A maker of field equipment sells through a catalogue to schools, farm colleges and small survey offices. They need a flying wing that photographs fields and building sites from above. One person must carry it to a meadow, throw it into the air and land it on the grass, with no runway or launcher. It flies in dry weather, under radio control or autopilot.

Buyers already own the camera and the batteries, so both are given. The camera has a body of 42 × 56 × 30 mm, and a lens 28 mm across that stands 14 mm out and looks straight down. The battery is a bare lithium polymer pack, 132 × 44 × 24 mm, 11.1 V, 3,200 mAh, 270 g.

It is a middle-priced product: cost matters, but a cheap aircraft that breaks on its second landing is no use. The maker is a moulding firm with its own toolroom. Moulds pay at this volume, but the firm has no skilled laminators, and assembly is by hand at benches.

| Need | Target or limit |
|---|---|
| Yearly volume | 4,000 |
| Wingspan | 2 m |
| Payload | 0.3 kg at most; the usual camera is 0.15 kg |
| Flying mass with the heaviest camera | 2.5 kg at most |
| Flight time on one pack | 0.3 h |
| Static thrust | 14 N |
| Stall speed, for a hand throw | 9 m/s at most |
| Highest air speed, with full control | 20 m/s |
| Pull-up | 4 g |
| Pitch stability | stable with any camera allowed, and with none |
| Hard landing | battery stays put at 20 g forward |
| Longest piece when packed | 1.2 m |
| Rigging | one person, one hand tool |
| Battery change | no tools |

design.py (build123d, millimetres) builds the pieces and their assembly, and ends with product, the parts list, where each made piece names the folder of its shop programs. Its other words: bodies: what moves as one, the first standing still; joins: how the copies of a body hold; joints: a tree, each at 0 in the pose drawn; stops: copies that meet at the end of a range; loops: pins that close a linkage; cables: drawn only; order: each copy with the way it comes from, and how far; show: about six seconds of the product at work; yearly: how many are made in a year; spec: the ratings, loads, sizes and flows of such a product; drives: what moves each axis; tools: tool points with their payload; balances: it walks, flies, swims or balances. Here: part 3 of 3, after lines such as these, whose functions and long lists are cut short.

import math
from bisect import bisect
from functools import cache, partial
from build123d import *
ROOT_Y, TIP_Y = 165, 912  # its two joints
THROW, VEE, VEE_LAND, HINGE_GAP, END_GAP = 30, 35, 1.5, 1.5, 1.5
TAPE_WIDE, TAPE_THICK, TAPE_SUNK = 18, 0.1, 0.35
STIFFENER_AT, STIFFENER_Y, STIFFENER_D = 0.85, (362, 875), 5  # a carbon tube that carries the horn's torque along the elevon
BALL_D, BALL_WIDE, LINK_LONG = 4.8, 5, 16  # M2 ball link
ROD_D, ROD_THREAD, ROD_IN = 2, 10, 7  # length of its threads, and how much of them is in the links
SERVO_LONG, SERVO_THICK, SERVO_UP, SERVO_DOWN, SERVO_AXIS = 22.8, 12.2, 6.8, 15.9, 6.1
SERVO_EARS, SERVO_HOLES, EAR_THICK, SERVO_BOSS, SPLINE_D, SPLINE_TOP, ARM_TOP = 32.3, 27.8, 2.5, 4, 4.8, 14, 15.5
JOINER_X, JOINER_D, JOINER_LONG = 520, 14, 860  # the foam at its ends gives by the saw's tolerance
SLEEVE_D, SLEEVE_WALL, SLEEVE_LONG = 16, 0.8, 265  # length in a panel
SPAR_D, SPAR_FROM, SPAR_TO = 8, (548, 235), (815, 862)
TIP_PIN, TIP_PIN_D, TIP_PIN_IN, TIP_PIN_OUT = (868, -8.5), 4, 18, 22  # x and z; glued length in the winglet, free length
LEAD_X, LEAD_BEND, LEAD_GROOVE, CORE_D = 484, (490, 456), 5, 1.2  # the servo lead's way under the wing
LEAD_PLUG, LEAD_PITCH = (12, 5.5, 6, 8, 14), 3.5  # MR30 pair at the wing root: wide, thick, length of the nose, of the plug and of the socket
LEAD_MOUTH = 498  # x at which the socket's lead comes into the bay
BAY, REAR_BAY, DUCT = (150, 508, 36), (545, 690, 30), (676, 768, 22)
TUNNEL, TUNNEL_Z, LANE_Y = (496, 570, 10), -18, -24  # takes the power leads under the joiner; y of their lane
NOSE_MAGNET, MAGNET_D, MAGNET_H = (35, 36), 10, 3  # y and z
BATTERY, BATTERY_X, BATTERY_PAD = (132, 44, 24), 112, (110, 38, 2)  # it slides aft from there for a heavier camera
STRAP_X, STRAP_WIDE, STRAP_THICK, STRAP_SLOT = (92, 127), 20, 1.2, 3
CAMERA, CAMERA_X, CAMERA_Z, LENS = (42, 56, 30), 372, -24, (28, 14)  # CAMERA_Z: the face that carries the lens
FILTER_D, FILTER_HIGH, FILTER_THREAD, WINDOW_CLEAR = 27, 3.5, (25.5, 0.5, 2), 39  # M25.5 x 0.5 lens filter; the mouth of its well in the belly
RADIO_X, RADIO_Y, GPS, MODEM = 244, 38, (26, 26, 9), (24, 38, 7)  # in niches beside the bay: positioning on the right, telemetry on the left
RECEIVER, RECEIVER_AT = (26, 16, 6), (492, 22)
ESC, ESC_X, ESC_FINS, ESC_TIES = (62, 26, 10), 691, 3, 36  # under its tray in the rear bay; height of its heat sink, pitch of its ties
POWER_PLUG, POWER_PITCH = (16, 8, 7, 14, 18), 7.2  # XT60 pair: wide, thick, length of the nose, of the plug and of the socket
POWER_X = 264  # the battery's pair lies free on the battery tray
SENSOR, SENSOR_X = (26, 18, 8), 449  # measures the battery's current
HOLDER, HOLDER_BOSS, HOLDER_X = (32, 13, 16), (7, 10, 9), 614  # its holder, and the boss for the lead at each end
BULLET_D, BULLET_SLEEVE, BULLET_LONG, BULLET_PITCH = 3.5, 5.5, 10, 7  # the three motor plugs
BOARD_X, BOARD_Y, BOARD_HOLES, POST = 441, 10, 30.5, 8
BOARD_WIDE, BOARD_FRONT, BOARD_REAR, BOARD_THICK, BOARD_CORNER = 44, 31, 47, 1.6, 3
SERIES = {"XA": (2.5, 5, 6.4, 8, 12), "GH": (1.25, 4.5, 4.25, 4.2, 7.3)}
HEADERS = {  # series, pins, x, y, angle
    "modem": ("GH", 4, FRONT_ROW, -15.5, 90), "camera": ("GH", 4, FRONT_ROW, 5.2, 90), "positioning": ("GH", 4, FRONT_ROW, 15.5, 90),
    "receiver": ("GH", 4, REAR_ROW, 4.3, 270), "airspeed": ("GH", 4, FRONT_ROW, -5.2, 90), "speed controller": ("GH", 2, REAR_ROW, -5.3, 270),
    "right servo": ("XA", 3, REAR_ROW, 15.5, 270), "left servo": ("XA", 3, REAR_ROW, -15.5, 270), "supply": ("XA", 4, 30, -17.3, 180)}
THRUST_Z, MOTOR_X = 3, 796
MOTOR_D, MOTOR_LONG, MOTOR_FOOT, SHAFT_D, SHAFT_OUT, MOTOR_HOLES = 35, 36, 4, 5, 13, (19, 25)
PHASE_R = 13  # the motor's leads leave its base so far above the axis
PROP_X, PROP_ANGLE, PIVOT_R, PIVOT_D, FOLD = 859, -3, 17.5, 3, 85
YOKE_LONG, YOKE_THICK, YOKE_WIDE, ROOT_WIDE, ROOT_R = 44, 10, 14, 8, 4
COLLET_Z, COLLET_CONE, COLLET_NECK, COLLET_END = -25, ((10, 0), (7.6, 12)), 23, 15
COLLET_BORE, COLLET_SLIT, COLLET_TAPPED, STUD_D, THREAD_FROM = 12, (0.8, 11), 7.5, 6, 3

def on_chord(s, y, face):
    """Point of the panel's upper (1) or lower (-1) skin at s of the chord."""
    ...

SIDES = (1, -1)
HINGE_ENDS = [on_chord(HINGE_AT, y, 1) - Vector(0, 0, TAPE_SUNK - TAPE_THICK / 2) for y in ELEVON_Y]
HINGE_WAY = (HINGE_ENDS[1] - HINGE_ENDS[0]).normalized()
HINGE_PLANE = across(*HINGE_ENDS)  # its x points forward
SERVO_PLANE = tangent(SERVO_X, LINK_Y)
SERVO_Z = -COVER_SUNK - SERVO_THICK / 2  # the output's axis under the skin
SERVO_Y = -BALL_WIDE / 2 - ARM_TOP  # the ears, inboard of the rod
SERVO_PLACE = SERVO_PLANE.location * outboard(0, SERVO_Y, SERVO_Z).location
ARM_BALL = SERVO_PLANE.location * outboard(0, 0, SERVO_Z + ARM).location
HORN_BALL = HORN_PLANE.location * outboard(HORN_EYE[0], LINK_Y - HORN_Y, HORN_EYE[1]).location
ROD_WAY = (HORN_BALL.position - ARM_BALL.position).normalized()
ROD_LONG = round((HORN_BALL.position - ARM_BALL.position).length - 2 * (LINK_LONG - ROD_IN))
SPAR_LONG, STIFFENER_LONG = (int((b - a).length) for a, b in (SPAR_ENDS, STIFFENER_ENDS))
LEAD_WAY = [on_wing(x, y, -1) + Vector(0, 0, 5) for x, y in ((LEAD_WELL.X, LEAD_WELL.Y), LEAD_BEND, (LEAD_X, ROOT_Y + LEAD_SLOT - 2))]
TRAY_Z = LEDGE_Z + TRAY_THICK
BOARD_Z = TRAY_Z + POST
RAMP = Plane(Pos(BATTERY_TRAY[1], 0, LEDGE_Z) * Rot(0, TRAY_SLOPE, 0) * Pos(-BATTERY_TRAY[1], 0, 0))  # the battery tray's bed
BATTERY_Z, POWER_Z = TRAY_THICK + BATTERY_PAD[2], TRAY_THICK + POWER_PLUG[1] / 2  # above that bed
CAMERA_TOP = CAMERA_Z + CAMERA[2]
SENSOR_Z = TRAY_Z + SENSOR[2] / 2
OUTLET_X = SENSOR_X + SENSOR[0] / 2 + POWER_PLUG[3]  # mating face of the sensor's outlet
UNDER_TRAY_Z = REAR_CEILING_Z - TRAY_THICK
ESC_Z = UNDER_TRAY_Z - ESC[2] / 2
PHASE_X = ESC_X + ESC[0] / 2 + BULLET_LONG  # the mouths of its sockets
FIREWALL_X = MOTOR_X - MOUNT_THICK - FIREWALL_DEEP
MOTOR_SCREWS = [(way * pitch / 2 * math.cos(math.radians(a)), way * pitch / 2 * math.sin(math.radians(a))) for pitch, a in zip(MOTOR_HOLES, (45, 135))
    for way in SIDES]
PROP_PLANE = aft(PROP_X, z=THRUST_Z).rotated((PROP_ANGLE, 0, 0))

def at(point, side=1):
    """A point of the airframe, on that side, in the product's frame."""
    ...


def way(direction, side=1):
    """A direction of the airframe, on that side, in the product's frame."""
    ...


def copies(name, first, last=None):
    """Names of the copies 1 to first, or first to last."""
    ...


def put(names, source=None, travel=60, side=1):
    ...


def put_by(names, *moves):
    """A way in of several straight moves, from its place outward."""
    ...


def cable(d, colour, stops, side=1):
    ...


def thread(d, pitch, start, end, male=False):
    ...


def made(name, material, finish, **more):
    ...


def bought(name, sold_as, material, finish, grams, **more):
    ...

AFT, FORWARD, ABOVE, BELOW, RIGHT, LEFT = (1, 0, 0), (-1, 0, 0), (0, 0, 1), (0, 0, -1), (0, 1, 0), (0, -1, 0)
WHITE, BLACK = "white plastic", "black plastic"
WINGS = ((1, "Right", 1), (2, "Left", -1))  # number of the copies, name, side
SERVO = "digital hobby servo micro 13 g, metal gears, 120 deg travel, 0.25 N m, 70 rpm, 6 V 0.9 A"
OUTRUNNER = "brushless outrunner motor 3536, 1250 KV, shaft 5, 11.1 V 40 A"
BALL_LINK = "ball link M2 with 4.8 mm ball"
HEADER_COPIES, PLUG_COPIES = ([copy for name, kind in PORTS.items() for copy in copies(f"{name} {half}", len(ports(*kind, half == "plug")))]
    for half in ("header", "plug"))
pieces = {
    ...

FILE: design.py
    **made("Pushrod", "stainless steel 304", "stainless steel", threads=[thread(ROD_D, 0.4, (0, 0, z), (0, 0, z + ROD_THREAD), True)
        for z in (0, ROD_LONG - ROD_THREAD)]),
    **made("Battery tray", "plywood", "birch"),
    **made("Battery stop", "plywood", "birch"),
    **made("Board tray", "plywood", "birch"),
    **made("Controller tray", "plywood", "birch"),
    **made("Flight controller", "FR4", "green plastic"),
    **made("Firewall", "PA6-GF30", BLACK),
    **made("Cross mount", "aluminium 5052-H32", "aluminium"),
    **made("Collet", "aluminium 7075-T6", "aluminium", threads=[thread(STUD_D, 1, (0, 0, THREAD_FROM), (0, 0, COLLET_END), True),
        thread(3, 0.5, (0, 0, COLLET_END), (0, 0, COLLET_END - COLLET_TAPPED))]),
    **made("Drive cone", "aluminium 6061-T6", "aluminium"),
    **made("Yoke", "aluminium 6061-T6", "aluminium"),
    **made("Backplate", "PA6-GF30", WHITE),
    **made("Blade", "PA6-GF30", BLACK),  # sorted by weight into pairs that differ by 0.02 g at most
    **made("Spinner", "ABS", WHITE),
    **bought("Joiner", f"carbon fibre tube {JOINER_D} x {JOINER_D - 2} x {JOINER_LONG}", "carbon fibre", BLACK, 55),
    **bought("Spar", f"carbon fibre tube {SPAR_D} x {SPAR_D - 2} x {SPAR_LONG}", "carbon fibre", BLACK, 23),
    **bought("Stiffener", f"roll-wrapped carbon fibre tube {STIFFENER_D} x {STIFFENER_D - 1} x {STIFFENER_LONG}", "carbon fibre", BLACK, 5.7),
    **bought("Winglet pin", f"carbon fibre rod {TIP_PIN_D} x {TIP_PIN_OUT + TIP_PIN_IN}", "carbon fibre", BLACK, 0.8),
    **bought("Hinge tape", f"self-adhesive polyurethane hinge tape {TAPE_WIDE} x {TAPE_THICK} for polyolefins, two strips", "TPU", WHITE, 2.4, flexible=True),
    **bought("Right lead tape", "self-adhesive film tape 22 x 0.15", "PET", WHITE, 2.2, flexible=True),
    **bought("Left lead tape", "self-adhesive film tape 22 x 0.15", "PET", WHITE, 2.2, flexible=True),
    **bought("Servo case", SERVO, "PA6-GF30", BLACK, 12),
    **bought("Servo output", SERVO, "brass", "brass", 0.8, threads=[thread(2, 0.4, (0, 0, SPLINE_TOP), (0, 0, SPLINE_TOP - 5))]),
    **bought("Servo arm", SERVO, "PA6", WHITE, 0.3),
    **bought("Ball", BALL_LINK, "brass", "chrome", 0.3),
    # The rod cuts its own thread in the link's nylon, which locks it
    **bought("Ball link", BALL_LINK, "PA6", WHITE, 0.2, threads=[thread(ROD_D, 0.4, (LINK_LONG, 0, 0), (LINK_LONG - ROD_IN - 2, 0, 0))]),
    **bought("Motor base", OUTRUNNER, "aluminium", "black anodised", 18, threads=[thread(3, 0.5, (x, y, 0), (x, y, MOTOR_FOOT)) for x, y in MOTOR_SCREWS]),
    **bought("Motor stator", OUTRUNNER, "copper on silicon steel", "copper", 52),
    **bought("Motor bell", OUTRUNNER, "aluminium and steel", "grey anodised", 46),
    **bought("Speed controller", "brushless speed controller 40 A, 55 A burst, 3 cells, with heat sink, brake, current limit, thermal cut-back and low voltage cut-off",
        "circuit board in shrink sleeve", "blue plastic", 42),
    **bought("Battery", "lithium polymer battery pack 3S 11.1 V 3200 mAh 30C, with balance lead", "lithium polymer", "silver plastic", 270),
    **bought("Battery pad", "self-adhesive non-slip battery pad {} x {} x {}".format(*BATTERY_PAD), "silicone", "black rubber", 9),
    **bought("Current sensor", "battery current sensor 60 A with XT60 outlet, and an 11.1 V tap behind its own 3 A fuse", "circuit board in shrink sleeve", BLACK, 11),
    **bought("Fuse holder", "in-line holder for a MAXI blade fuse, 60 A 32 V", "PA6", BLACK, 12),
    **bought("Fuse", "MAXI blade fuse 50 A 32 V", "zinc in PA6", "red plastic", 5.7),
    **bought("Fuse tie", "cable tie 3.6 x 140", "PA6", WHITE, 0.3, flexible=True),
    **bought("Controller tie", "cable tie 3.6 x 140", "PA6", WHITE, 0.5, flexible=True),
    **bought("Strap", "hook-and-loop strap 20 x 200", "fabric", "red fabric", 3, flexible=True),
    **bought("Camera strap", "hook-and-loop strap 20 x 200", "fabric", "red fabric", 3, flexible=True),
    **bought("Battery plug", "XT60 connector 60 A, female contacts", "PA6", "yellow plastic", 3.5),
    **bought("Battery socket", "XT60 connector 60 A, male contacts", "PA6", "yellow plastic", 3.5),
    **bought("Controller plug", "XT60 connector 60 A, male contacts", "PA6", "yellow plastic", 3.5),
    **bought("Motor plug", "bullet plug 3.5 mm, 50 A, in shrink sleeve", "brass", BLACK, 0.8),
    **bought("Receiver", "2.4 GHz serial radio receiver with failsafe, 5 V 0.05 A", "circuit board in shrink sleeve", BLACK, 5),
    **bought("Positioning module", "satellite positioning module with patch aerial, 5 V 0.05 A", "circuit board and ceramic", "beige plastic", 12),
    **bought("Telemetry radio", "telemetry radio module 100 mW, 5 V 0.1 A", "circuit board in shrink sleeve", "grey plastic", 10),
    **bought("Camera", "mapping camera 20 MP with 16 mm lens and trigger input, 5 V 0.5 A", "magnesium and glass", BLACK, 150,
        threads=[thread(*FILTER_THREAD[:2], (0, 0, -LENS[1]), (0, 0, FILTER_THREAD[2] + 1 - LENS[1]))]),
    **bought("Window", "glass protection filter M25.5 x 0.5, hard coated", "glass in aluminium", "clear", 4,
        threads=[thread(*FILTER_THREAD[:2], (0, 0, 0), (0, 0, FILTER_THREAD[2]), True)]),
    **bought("Damper", "anti-vibration standoff M3 x 8, female-female", "brass in silicone", "blue plastic", 0.7,
        threads=[thread(3, 0.5, (0, 0, 0), (0, 0, -POST))]),
    **bought("Two-pin header", "JST GH header BM02B-GHS-TBT, 2 pins, 1 A", "brass in PA9T", "beige plastic", 0.1),
    **bought("Three-pin header", "JST XA header B03B-XASK-1, 3 pins, 3 A", "brass in PA66", WHITE, 0.4),
    **bought("Four-pin header", "JST GH header BM04B-GHS-TBT, 4 pins, 1 A", "brass in PA9T", "beige plastic", 0.15),
    **bought("Supply header", "JST XA header B04B-XASK-1, 4 pins, 3 A", "brass in PA66", WHITE, 0.5),
    **bought("Two-pin plug", "JST GH latching plug GHR-02V-S, 2 pins, 1 A", "PBT", WHITE, 0.1),
    **bought("Three-pin plug", "JST XA latching plug XAP-03V-1, 3 pins, 3 A", "PA66", WHITE, 0.4),
    **bought("Four-pin plug", "JST GH latching plug GHR-04V-S, 4 pins, 1 A", "PBT", WHITE, 0.15),
    **bought("Supply plug", "JST XA latching plug XAP-04V-1, 4 pins, 3 A", "PA66", WHITE, 0.5),
    **bought("Servo plug", "MR30 connector, 3 pins, 15 A, female contacts", "PA6", "yellow plastic", 1.2),
    **bought("Lead socket", "MR30 connector, 3 pins, 15 A, male contacts", "PA6", "yellow plastic", 1.2),
    **bought("Pivot pin", f"hardened dowel pin {PIVOT_D} m6 x {YOKE_WIDE}, steel, ISO 8734", "hardened steel, 60 HRC", "ground steel", 0.78),
    "Magnet": {"bought": f"MAGNET {MAGNET_D}x{MAGNET_H}"},
    "Lock insert": {"bought": "INSERT M3x4"},
    "Firewall insert": {"bought": "INSERT M3x4"},
    "Lock screw": {"bought": "ISO4762 M3x5"},  # ordered with a nylon locking patch
    "Mount screw": {"bought": "ISO4762 M3x6"},
    "Motor screw": {"bought": "ISO4762 M3x6"},
    "Cowl screw": {"bought": "TAPPING 2.2x9.5"},
    "Spinner screw": {"bought": "ISO4762 M3x8"},
    "Board screw": {"bought": "ISO7045 M3x5"},
    "Tray screw": {"bought": "ISO7045 M3x6"},
    "Arm screw": {"bought": "ISO7045 M2x5"},
    "Ball screw": {"bought": "ISO7045 M2x10"},
    "Ball nut": {"bought": "ISO4032 M2"},
    "Propeller washer": {"bought": "ISO7089 M6"},
    "Propeller nut": {"bought": "ISO7040 M6"},
}

bodies = {
    "airframe": [],
    "propeller": ["Motor bell-1", "Collet-1", "Drive cone-1", "Backplate-1", "Yoke-1", *copies("Pivot pin", 2), "Propeller washer-1", "Propeller nut-1",
        "Spinner-1", "Spinner screw-1"],
    "right blade": ["Blade-1"],
    "left blade": ["Blade-2"],
}
joints = [{"name": "propeller", "type": "hinge", "on": "airframe", "moves": "propeller", "at": at(PROP_PLANE.origin), "axis": way(FORWARD)}]
# 35 A give 0.25 N m, 11,000 rpm and 14 N of thrust; the peak is the speed controller's 40 A
drives = [{"joint": "propeller", "by": ["Motor stator-1", "Motor bell-1"], "rated": 0.25, "peak": 0.29, "speed": 66000}]
loops, stops = [], []
joins = [
    *([name, "Lower shell-1", "glue"] for name in (
        "Upper shell-1", "Skid-1", "Camera cradle-1", "Battery tray-1", "Board tray-1", "Body sleeve-1", "Firewall-1",
        *copies("Lead socket", 2), *copies("Magnet", 9, 10))),
    *([name, "Upper shell-1", "glue"] for name in (
        "Right fin-1", "Left fin-1", "Controller tray-1", "Body sleeve-1", "Firewall-1", *copies("Lead socket", 2), *copies("Magnet", 2), *copies("Magnet", 5, 6))),
    *([name, "Battery tray-1", "glue"] for name in ("Battery pad-1", "Battery stop-1")),
    *(["Camera strap-1", tray, "glue"] for tray in ("Battery tray-1", "Board tray-1")),
    *([name, "Hatch-1", "glue"] for name in copies("Magnet", 3, 4)),
    *([name, "Nose-1", "glue"] for name in ("Nose cap-1", "Battery cup-1", *copies("Magnet", 7, 8))),
    *([name, "Belly hatch-1", "glue"] for name in copies("Magnet", 11, 12)),
    *([f"Magnet-{k}", f"Magnet-{k + 2}", "magnet"] for k in (1, 2, 5, 6, 9, 10)),
    # On double-sided tape, which peels off again
    *([name, "Board tray-1", "glue"] for name in ("Receiver-1", "Current sensor-1")),
    *([name, "Lower shell-1", "glue"] for name in ("Positioning module-1", "Telemetry radio-1")),
    ["Battery socket-1", "Battery tray-1", "rests"],  # on its leads, which let a hand lift it out of the hatch
    *([plug, plug.replace("plug", "header"), "snap"] for plug in PLUG_COPIES),
    # Knurled, and melted in
    *([name, "Firewall-1", "press"] for name in copies("Firewall insert", 4)),
    *([f"Lock insert-{k}", f"Lock tongue-{k}", "press"] for k in range(1, 7)),
    # Plugs, held by their sprung contacts
    *([plug, "Speed controller-1", "press"] for plug in copies("Motor plug", 3)),
    *([f"Servo plug-{n}", f"Lead socket-{n}", "press"] for n in (1, 2)),
    ["Battery plug-1", "Battery socket-1", "press"], ["Controller plug-1", "Current sensor-1", "press"], ["Fuse-1", "Fuse holder-1", "press"],
    # Thread locker of a kind that is safe on ABS, and which a key undoes
    *([screw, "Motor base-1", "glue"] for screw in copies("Motor screw", 4)),
    *([f"{first}-{k}", f"{second}-{k}", "glue"] for first, second in (("Mount screw", "Firewall insert"), ("Ball nut", "Ball screw")) for k in range(1, 5)),
    *([f"Arm screw-{n}", f"Servo output-{n}", "glue"] for n in (1, 2)),
    ["Spinner screw-1", "Collet-1", "glue"],
    # Closed by hook and loop
    *([strap, name, "tie"] for strap in copies("Strap", 2) for name in ("Battery-1", "Battery tray-1")), ["Camera strap-1", "Camera-1", "tie"],
    *([tie, name, "tie"] for kind, unit in (("Fuse tie", "Fuse holder-1"), ("Controller tie", "Speed controller-1")) for tie in copies(kind, 2)
        for name in (unit, "Controller tray-1")),
    *([name, "Flight controller-1", "solder"] for name in HEADER_COPIES),
    ["Camera-1", "Camera cradle-1", "press"],
    ["Collet-1", "Motor bell-1", "clamp"],  # shut by its taper and the nut, not by a screw across the slit
]
wing_steps = []
for n, hand, side in WINGS:
    name, wing, elevon = hand.lower(), f"{hand} wing-1", f"{hand} elevon-1"
    inner, outer = 2 * n - 1, 2 * n  # the balls on the arm and on the horn
    front, rear, tip = 3 * n - 2, 3 * n - 1, 3 * n  # the locks
    bodies[f"{name} elevon"] = [elevon, f"Stiffener-{n}", f"Horn-{n}", f"Ball-{outer}", f"Ball screw-{outer}", f"Ball nut-{outer}"]
    bodies[f"{name} arm"] = [f"Servo output-{n}", f"Servo arm-{n}", f"Arm screw-{n}", f"Ball-{inner}", f"Ball screw-{inner}", f"Ball nut-{inner}"]
    bodies[f"{name} rod"] = [f"Pushrod-{n}", f"Ball link-{inner}", f"Ball link-{outer}"]
    arm_axis, horn_axis = Plane(ARM_BALL).z_dir, Plane(HORN_BALL).z_dir
    joints += [
        {"name": f"{name} elevon", "type": "hinge", "on": "airframe", "moves": f"{name} elevon", "at": at(HINGE_ENDS[0], side),
            "axis": way(HINGE_WAY * side, side), "range": [-THROW, THROW], "flexes": f"Hinge tape-{n}"},
        {"name": f"{name} servo", "type": "hinge", "on": "airframe", "moves": f"{name} arm", "at": at(SERVO_PLACE.position, side),
            "axis": way(arm_axis * side, side), "range": [-55, 55]},
        {"name": f"{name} link", "type": "ball", "on": f"{name} arm", "moves": f"{name} rod", "at": at(ARM_BALL.position, side),
            "axis": way(arm_axis * side, side), "range": {"tilt": [-15, 15], "lean": [-15, 15], "turn": [-60, 60]}},
        {"name": f"{name} blade", "type": "hinge", "on": "propeller", "moves": f"{name} blade", "at": at(PROP_PLANE.origin + PROP_PLANE.x_dir * side * PIVOT_R),
            "axis": way(PROP_PLANE.y_dir * -side), "range": [0, FOLD], "holds_by": "load"},
    ]
    loops.append({"between": [f"{name} rod", f"{name} elevon"], "type": "ball", "at": at(HORN_BALL.position, side), "axis": way(horn_axis, side)})
    stops += [{"joint": f"{name} blade", "at": angle, "between": [f"Blade-{n}", "Yoke-1"]} for angle in (0, FOLD)]
    # The linkage gives 1.48 to 1; the peak is the servo's stall at 6 V, and it bears a third of that for long
    drives.append({"joint": f"{name} elevon", "by": [f"Servo case-{n}", f"Servo output-{n}"], "rated": 0.12, "peak": 0.37, "speed": 280})
    joins += [
        *([copy, wing, "glue"] for copy in (f"Wing sleeve-{n}", f"{hand} sleeve cover-1", f"Spar-{n}", f"Lock tongue-{front}", f"Lock tongue-{rear}",
            f"Lock socket-{tip}", f"Hinge tape-{n}", f"Servo plug-{n}", f"{hand} lead tape-1")),
        *([copy, wing, "glue"] for copy in (f"Servo case-{n}", f"Servo cover-{n}")),  # on double-sided tape, which peels off again
        *([copy, elevon, "glue"] for copy in (f"Hinge tape-{n}", f"Stiffener-{n}", f"Horn-{n}")),
        *([f"Lock socket-{k}", shell, "glue"] for k in (front, rear) for shell in ("Lower shell-1", "Upper shell-1")),
        *([copy, f"{hand} winglet-1", "glue"] for copy in (f"Lock tongue-{tip}", f"Winglet pin-{n}")),
    ]
    fit = partial(put, side=side)
    wing_steps += [
        *({"group": f"tongue {k}", "steps": [fit(f"Lock tongue-{k}"), fit(f"Lock insert-{k}", ABOVE if k == tip else BELOW, 10)]} for k in (front, rear, tip)),
        {"group": f"{name} rod", "steps": [
            fit(f"Pushrod-{n}"), *(fit([f"Ball link-{k}", f"Ball-{k}"], ROD_WAY * end, 15) for k, end in ((inner, -1), (outer, 1)))]},
        {"group": f"{name} linkage", "steps": [
            fit([f"Servo case-{n}", f"Servo output-{n}", f"Servo arm-{n}"]), fit(f"Arm screw-{n}", arm_axis, 15), fit(f"@{name} rod", arm_axis, 20),
            fit(f"Ball screw-{inner}", arm_axis, 15), fit(f"Ball nut-{inner}", -arm_axis, 5),
            fit(f"Ball screw-{outer}", horn_axis, 15), fit(f"Horn-{n}", -horn_axis, 15), fit(f"Ball nut-{outer}", -horn_axis, 10)]},
        {"group": f"{name} elevon", "steps": [fit(elevon), fit(f"Stiffener-{n}", BELOW, 15)]},
        {"group": f"{name} wing", "steps": [
            fit(wing), fit(f"Wing sleeve-{n}", BELOW), fit(f"{hand} sleeve cover-1", BELOW), fit(f"Spar-{n}", BELOW),
            fit(f"@tongue {front}", LEFT), fit(f"@tongue {rear}", LEFT), fit(f"Lock socket-{tip}", RIGHT),
            fit(f"Hinge tape-{n}", -HINGE_PLANE.x_dir, 30), fit(f"@{name} elevon", -HINGE_PLANE.x_dir - HINGE_PLANE.y_dir * 0.2, 100),
            fit(f"@{name} linkage", SERVO_PLANE.z_dir, 40), fit(f"Servo cover-{n}", SERVO_PLANE.z_dir, 30),
            fit(f"Servo plug-{n}", BELOW, 40), fit(f"{hand} lead tape-1", BELOW, 20)]},
        {"group": f"{name} winglet", "steps": [fit(f"{hand} winglet-1"), fit(f"@tongue {tip}", LEFT), fit(f"Winglet pin-{n}", LEFT)]},
        # The joiner and the tongues line the panel up, and its plug mates as it goes home
        fit(f"@{name} wing", RIGHT, SLEEVE_LONG + 20), fit(copies("Lock screw", front, rear), BELOW, 30),
        fit(f"@{name} winglet", RIGHT, 40), fit(f"Lock screw-{tip}", ABOVE, 30),
    ]

order = [
    {"group": "flight controller", "steps": [put("Flight controller-1"), put(HEADER_COPIES, ABOVE, 15)]},
    {"group": "board tray", "steps": [put("Board tray-1"), put(copies("Damper", 4), ABOVE, 20), put(copies("Tray screw", 4), BELOW, 20)]},
    {"group": "battery tray", "steps": [put("Battery tray-1"), put(["Battery stop-1", "Battery pad-1"], ABOVE, 10)]},
    {"group": "firewall", "steps": [put("Firewall-1"), put(copies("Firewall insert", 4), AFT, 10)]},
    {"group": "upper shell", "steps": [put("Upper shell-1"), put("Controller tray-1", BELOW), put(copies("Magnet", 5, 6), FORWARD, 50)]},
    put("Lower shell-1"), put(copies("Magnet", 9, 10), BELOW, 40), put("Skid-1", BELOW, 20),
    put(["Camera cradle-1", "@battery tray", "@board tray", "@firewall"], ABOVE),
    put(["Body sleeve-1", *copies("Lock socket", 2), *copies("Lock socket", 4, 5), *copies("Lead socket", 2)], ABOVE, 30),
    put("@upper shell", ABOVE, 80), put([*copies("Magnet", 2), "Right fin-1", "Left fin-1"], ABOVE, 40),
    # The motor goes onto the closed body from behind, and comes off that way once the cowl is off
    {"group": "motor", "steps": [
        put(["Motor base-1", "Motor stator-1", "Motor bell-1"]), put("Cross mount-1", FORWARD, 20), put(copies("Motor screw", 4), FORWARD, 20)]},
    put("@motor", AFT), put(copies("Mount screw", 4), AFT), put("Cowl-1", AFT), put("Cowl screw-1", RIGHT, 20), put("Cowl screw-2", LEFT, 20),
    # The electronics go into the closed body, and so come out of it again
    put("Receiver-1", ABOVE, 100), put("Current sensor-1", ABOVE, 100),
    put_by("Positioning module-1", (0, -52, 0), (0, 0, 100)), put_by("Telemetry radio-1", (0, 58, 0), (0, 0, 100)),
    # Plug, fuse holder and speed controller are soldered into one loom on the bench; its plug is led forward under the joiner
    put_by("Controller plug-1", (73, 0, 0), (0, 0, 4), (0, -LANE_Y, 0), (26, 0, 0), (0, 0, -80)),
    put(["Fuse holder-1", "Speed controller-1"], BELOW, 90), {"put": [*copies("Fuse tie", 2), *copies("Controller tie", 2)], "in_place": "threaded"},
    put("Fuse-1", BELOW), put_by(copies("Motor plug", 3), (9, 0, 0), (0, 0, -10), (-8, 0, 0), (0, 0, -80)),
    put("@flight controller", ABOVE, 100), put(copies("Board screw", 4), ABOVE, 100), put(PLUG_COPIES, ABOVE, 100),
    {"group": "belly hatch", "steps": [put("Belly hatch-1"), put(copies("Magnet", 11, 12), ABOVE, 20)]}, put("@belly hatch", BELOW),
    put("Joiner-1", RIGHT, 620),
    *wing_steps,
    {"group": "blades", "steps": [put("Yoke-1"), put("Blade-1", PROP_PLANE.x_dir, 20), put("Blade-2", -PROP_PLANE.x_dir, 20),
        put(copies("Pivot pin", 2), PROP_PLANE.y_dir, 20)]},
    # A hand holds the yoke, and through it the collet, while the nut is turned
    *(put(name, AFT, 70) for name in ("Collet-1", "Drive cone-1", "Backplate-1", "@blades", "Propeller washer-1", "Propeller nut-1", "Spinner-1",
        "Spinner screw-1")),
    {"group": "camera", "steps": [put("Camera-1"), put("Window-1", BELOW, 10)]},
    put("@camera", ABOVE, 130), {"put": ["Camera strap-1"], "in_place": "threaded"},
    # The battery goes in by the hatch and up the tray to its stop; its straps are closed before the nose goes on
    put_by("Battery-1", RAMP.x_dir * 140, (0, 0, 100)), {"put": copies("Strap", 2), "in_place": "threaded"},
    {"group": "nose", "steps": [put("Nose-1"), put("Battery cup-1", AFT, 110), put("Nose cap-1", FORWARD, 70), put(copies("Magnet", 7, 8), AFT, 30)]}, put("@nose", FORWARD, 110),
    put("Battery socket-1", ABOVE, 90), put_by("Battery plug-1", RAMP.x_dir * -9, (0, 0, 90)),
    {"group": "hatch", "steps": [put("Hatch-1"), put(copies("Magnet", 3, 4), BELOW, 20)]}, put("@hatch", ABOVE),
]


def from_header(name, heading, reach=8):
    """A lead leaves its plug on the flight controller upward, and bends over to that heading."""
    series, _, x, y, _ = HEADERS[name]
    top = Vector(BOARD_X + x, BOARD_Y + y, BOARD_Z + BOARD_THICK + SERIES[series][4])
    return [(top, ABOVE), (top + Vector(heading).normalized() * reach + Vector(0, 0, reach), heading)]


def body_lead(side, core):
    """One of a servo's three cores (-1, 0, 1): from its plug on the flight controller along the channel in the seam to the socket at the wing joint.
    Both headers have pin 1, the pulse, on the right, and both sockets have it in front, so the left lead takes half a twist in the bay."""
    (top, _), _ = from_header("right servo" if side > 0 else "left servo", AFT)
    mouth, socket = Vector(LEAD_MOUTH, side * (BAY[2] - 4), 0), Vector(LEAD_X, side * (ROOT_Y - LEAD_PLUG[4]), 0)
    run, beside = socket - mouth, Vector(-core * CORE_D, 0, 0)
    pin, falling = core * SERIES["XA"][0], Vector(0, side, -0.8).normalized()
    in_bay = beside if side > 0 else Vector(AFT).cross(falling) * pin
    return [(top + Vector(0, pin, 0), ABOVE), (top + Vector(5, core * CORE_D, 6), AFT),
            (Vector(LEAD_MOUTH, (top.Y + mouth.Y) / 2, 6) + in_bay, falling), (mouth + run * 0.05 + beside, run), (mouth + run * 0.85 + beside, run),
            (socket - Vector(core * LEAD_PITCH, 0, 0), run)]


def servo_lead(core):
    """One of the three cores (-1, 0, 1): from the servo down through its well, along the groove, and up to the plug at the root."""
    start = SERVO_PLANE.location * Pos(SERVO_AXIS, SERVO_Y - SERVO_DOWN + 4, SERVO_Z)
    well, bend, end = LEAD_WAY
    first, second = (bend - well).normalized(), (end - bend).normalized()
    middle = [(start.position, AFT), ((well.X, well.Y, start.position.Z - 6), BELOW), (well + Vector(0, 0, 5), BELOW), (well + first * 6, first),
              (bend - first * 6, first), (bend + second * 6, second), (end, second)]
    beside = [Vector(FORWARD if heading is AFT or heading is BELOW else heading).cross(Vector(ABOVE)) * CORE_D * core for _, heading in middle]
    contact = (LEAD_X - core * LEAD_PITCH, ROOT_Y + LEAD_PLUG[3], 0)
    return [*((Vector(point) + shift, heading) for (point, heading), shift in zip(middle, beside)), (contact, LEFT)]


def power_leads(pole):
    """Plus (1) or minus (-1): from the battery in a slack bend to its plug, from the socket over the camera to the sensor, and from there under the joiner."""
    y, lane = pole * POWER_PITCH / 2, LANE_Y + pole * POWER_PITCH / 2
    rear = BATTERY_X + BATTERY[0] / 2
    battery, bend, plug, socket = ((RAMP.from_local_coords(point), RAMP.x_dir) for point in (
        (rear, y + 12, BATTERY_Z + 17), (rear + 34, y - 16, POWER_Z + 8), (POWER_X - POWER_PLUG[3], y, POWER_Z), (POWER_X + POWER_PLUG[4], y, POWER_Z)))
    over_camera = [((CAMERA_X + end * (CAMERA[0] / 2 - 3), y, CAMERA_TOP + STRAP_THICK + 4), AFT) for end in (-1, 1)]
    return ([battery, bend, plug],
            [socket, *over_camera, ((BOARD_X - 28 + y, lane + 9, 5), (1, -1, -0.8)), ((SENSOR_X - SENSOR[0] / 2, lane, SENSOR_Z), AFT)],
            [((OUTLET_X + POWER_PLUG[4], lane, SENSOR_Z), AFT), ((JOINER_X + 12, lane, SENSOR_Z), AFT)])


# Rails: 11.1 V, 40 A from the battery through the XT60 pair, the current sensor, the 50 A fuse and 14 AWG wire to the speed controller;
#   11.1 V, 3 A from the sensor's tap, which lies ahead of that fuse and has its own, to the flight controller, which makes from it
#   6 V, 3 A for the two servos (1.8 A at stall), 5 V, 3 A for receiver, positioning module, telemetry radio and camera (0.7 A),
#   and 3.3 V, 0.1 A for its processor, gyro, accelerometer and barometer. A blown motor fuse or a dead speed controller leaves all these running.
# Battery: a bare pack, which is charged outside by its balance lead. The fuses guard it against a short, and the speed controller
#   against overload and deep discharge. The flight controller reads its voltage and current by the tap's lead, and reports them.
# Motor: the speed controller drives it by three 14 AWG phase leads with bullet plugs. It senses back EMF in place of an encoder,
#   and brakes by shorting the windings, so that the blades fold. It takes its throttle pulse by a two-core lead.
# Servos: each has its driver and potentiometer inside, and gets 6 V and its pulse by a three-core lead with a plug in the wing root.
# Receiver, positioning module, telemetry radio and camera: 5 V and signals by one lead each from their headers, which are all wired alike.
# Launch: the flight controller keeps the motor off until its accelerometer has sensed the throw and the tail has passed the hand.
# Stop: the throttle cut and a lost link stop the motor; pulling the battery plug cuts every drive.
CORES = ((-1, "brown"), (0, "red"), (1, "orange"))  # ground, 6 V and pulse: pins 3, 2 and 1 of a servo's header
ESC_FRONT, BOSS_Z = ESC_X - ESC[0] / 2, UNDER_TRAY_Z - HOLDER_BOSS[2] / 2
HOLDER_FRONT, HOLDER_REAR = (HOLDER_X - end * (HOLDER[0] / 2 + HOLDER_BOSS[0]) for end in SIDES)
cables = [
    *(cable(3.5, colour, lead) for colour, pole in (("red", 1), ("black", -1)) for lead in power_leads(pole)[:2]),
    cable(3.5, "red", [*power_leads(1)[2], ((HOLDER_FRONT - 30, -13, 0), (1, 0.5, 0.6)), ((HOLDER_FRONT, 0, BOSS_Z), AFT)]),
    cable(3.5, "red", [((HOLDER_REAR, 0, BOSS_Z), AFT), ((ESC_FRONT, 0, ESC_Z), AFT)]),
    cable(3.5, "black", [*power_leads(-1)[2], ((HOLDER_FRONT - 30, -22, -2), (1, 0.3, 0.5)), ((HOLDER_X, -14, 9), AFT), ((ESC_FRONT, -8, ESC_Z), AFT)]),
    *(cable(3.5, colour, [((PHASE_X + BULLET_LONG, BULLET_PITCH * k, ESC_Z), AFT), ((FIREWALL_X - 10, 3.6 * k, THRUST_Z + PHASE_R), AFT),
                          ((MOTOR_X + 0.5, 3.6 * k, THRUST_Z + PHASE_R), AFT)]) for colour, k in (("red", -1), ("yellow", 0), ("black", 1))),
    cable(2.5, "red", [*from_header("supply", (-1, -0.8, 0), 10.5), ((SENSOR_X + 5, LANE_Y + 3, 3), BELOW), ((SENSOR_X + 5, LANE_Y + 3, TRAY_Z + SENSOR[2]), BELOW)]),
    cable(2, "white", [*from_header("speed controller", AFT), ((TUNNEL[0] + 4, -3, 0), (0, -1, -1)), ((TUNNEL[0] + 11, LANE_Y + 7.5, SENSOR_Z), AFT),
                       ((REAR_BAY[0], LANE_Y + 7.5, SENSOR_Z + 1), AFT), ((HOLDER_X - 10, 14, 6), AFT), ((ESC_FRONT, 8, ESC_Z), AFT)]),
    cable(2, "grey", [*from_header("camera", FORWARD), ((CAMERA_X + CAMERA[0] / 2, 17, CAMERA_TOP - 4), FORWARD)]),
    cable(2, "grey", [*from_header("receiver", AFT), ((RECEIVER_AT[0] + 7.5, 16, 0), BELOW), ((RECEIVER_AT[0] + 7.5, 17, TRAY_Z + RECEIVER[2]), BELOW)]),
    cable(2, "grey", [*from_header("positioning", (-1, 0.5, 0)), ((CAMERA_X + 20, BAY[2] - 4, 2), FORWARD), ((RADIO_X + 14, BAY[2] - 6, 0), FORWARD),
                      ((RADIO_X + 5, RADIO_Y, -2), RIGHT)]),
    cable(2, "grey", [*from_header("modem", (-1, -0.6, 0), 6), ((CAMERA_X + 28, -18, -4), (-0.4, -1, -0.7)), ((CAMERA_X + 16, 4 - BAY[2], -6), FORWARD),
                      ((RADIO_X + 14, 6 - BAY[2], -2), FORWARD), ((RADIO_X + 5, -RADIO_Y, -1), LEFT)]),
    *(cable(CORE_D, colour, body_lead(side, core)) for side in SIDES for core, colour in CORES),
    *(cable(CORE_D, colour, servo_lead(core), side) for side in SIDES for core, colour in CORES),
]

product = {
    "name": "Flying wing, 2 m span",
    "yearly": 4000,
    "balances": True,
    "pieces": pieces,
    "bodies": bodies,
    "joins": joins,
    "joints": joints,
    "loops": loops,
    "stops": stops,
    "drives": drives,
    "tools": [{"on": "Camera cradle-1", "at": at((CAMERA_X, 0, CAMERA_Z)), "payload_kg": 0.3}],
    "cables": cables,
    "order": order,
    "show": [
        {"move": {"right elevon": -25, "left elevon": -25}, "seconds": 0.7},
        {"move": {"right elevon": 25, "left elevon": 25}, "seconds": 0.9},
        {"move": {"propeller": 720, "right elevon": -12, "left elevon": -12}, "seconds": 1, "steady": True},
        {"move": {"propeller": 1800, "right elevon": -25, "left elevon": 25}, "seconds": 1, "steady": True},
        {"move": {"propeller": 2880, "right elevon": 25, "left elevon": -25}, "seconds": 1, "steady": True},
        {"move": {"propeller": 3240, "right elevon": 0, "left elevon": 0}, "seconds": 0.7},
        {"move": {"right blade": FOLD - 5, "left blade": FOLD - 5}, "seconds": 0.8},
    ],
    "spec": {
        "size": [1990, 1040, None],
        "grams": 1920,  # ready to fly, with battery and camera; the foam weighs its CHARGE, and the balance point lies at BALANCE_X
        "volts": 11.1,
        "run_hours": 0.3,
        "loads": [  # each panel's lift in a 4 g pull-up, and the static thrust
            *({"on": f"{hand} wing-1", "newtons": 28, "way": way(ABOVE), "at": at(on_chord(0.25, 500, -1), side)} for _, hand, side in WINGS),
            {"on": "Yoke-1", "newtons": 14, "way": way(FORWARD), "at": at(PROP_PLANE.origin)},
        ],
    },
}
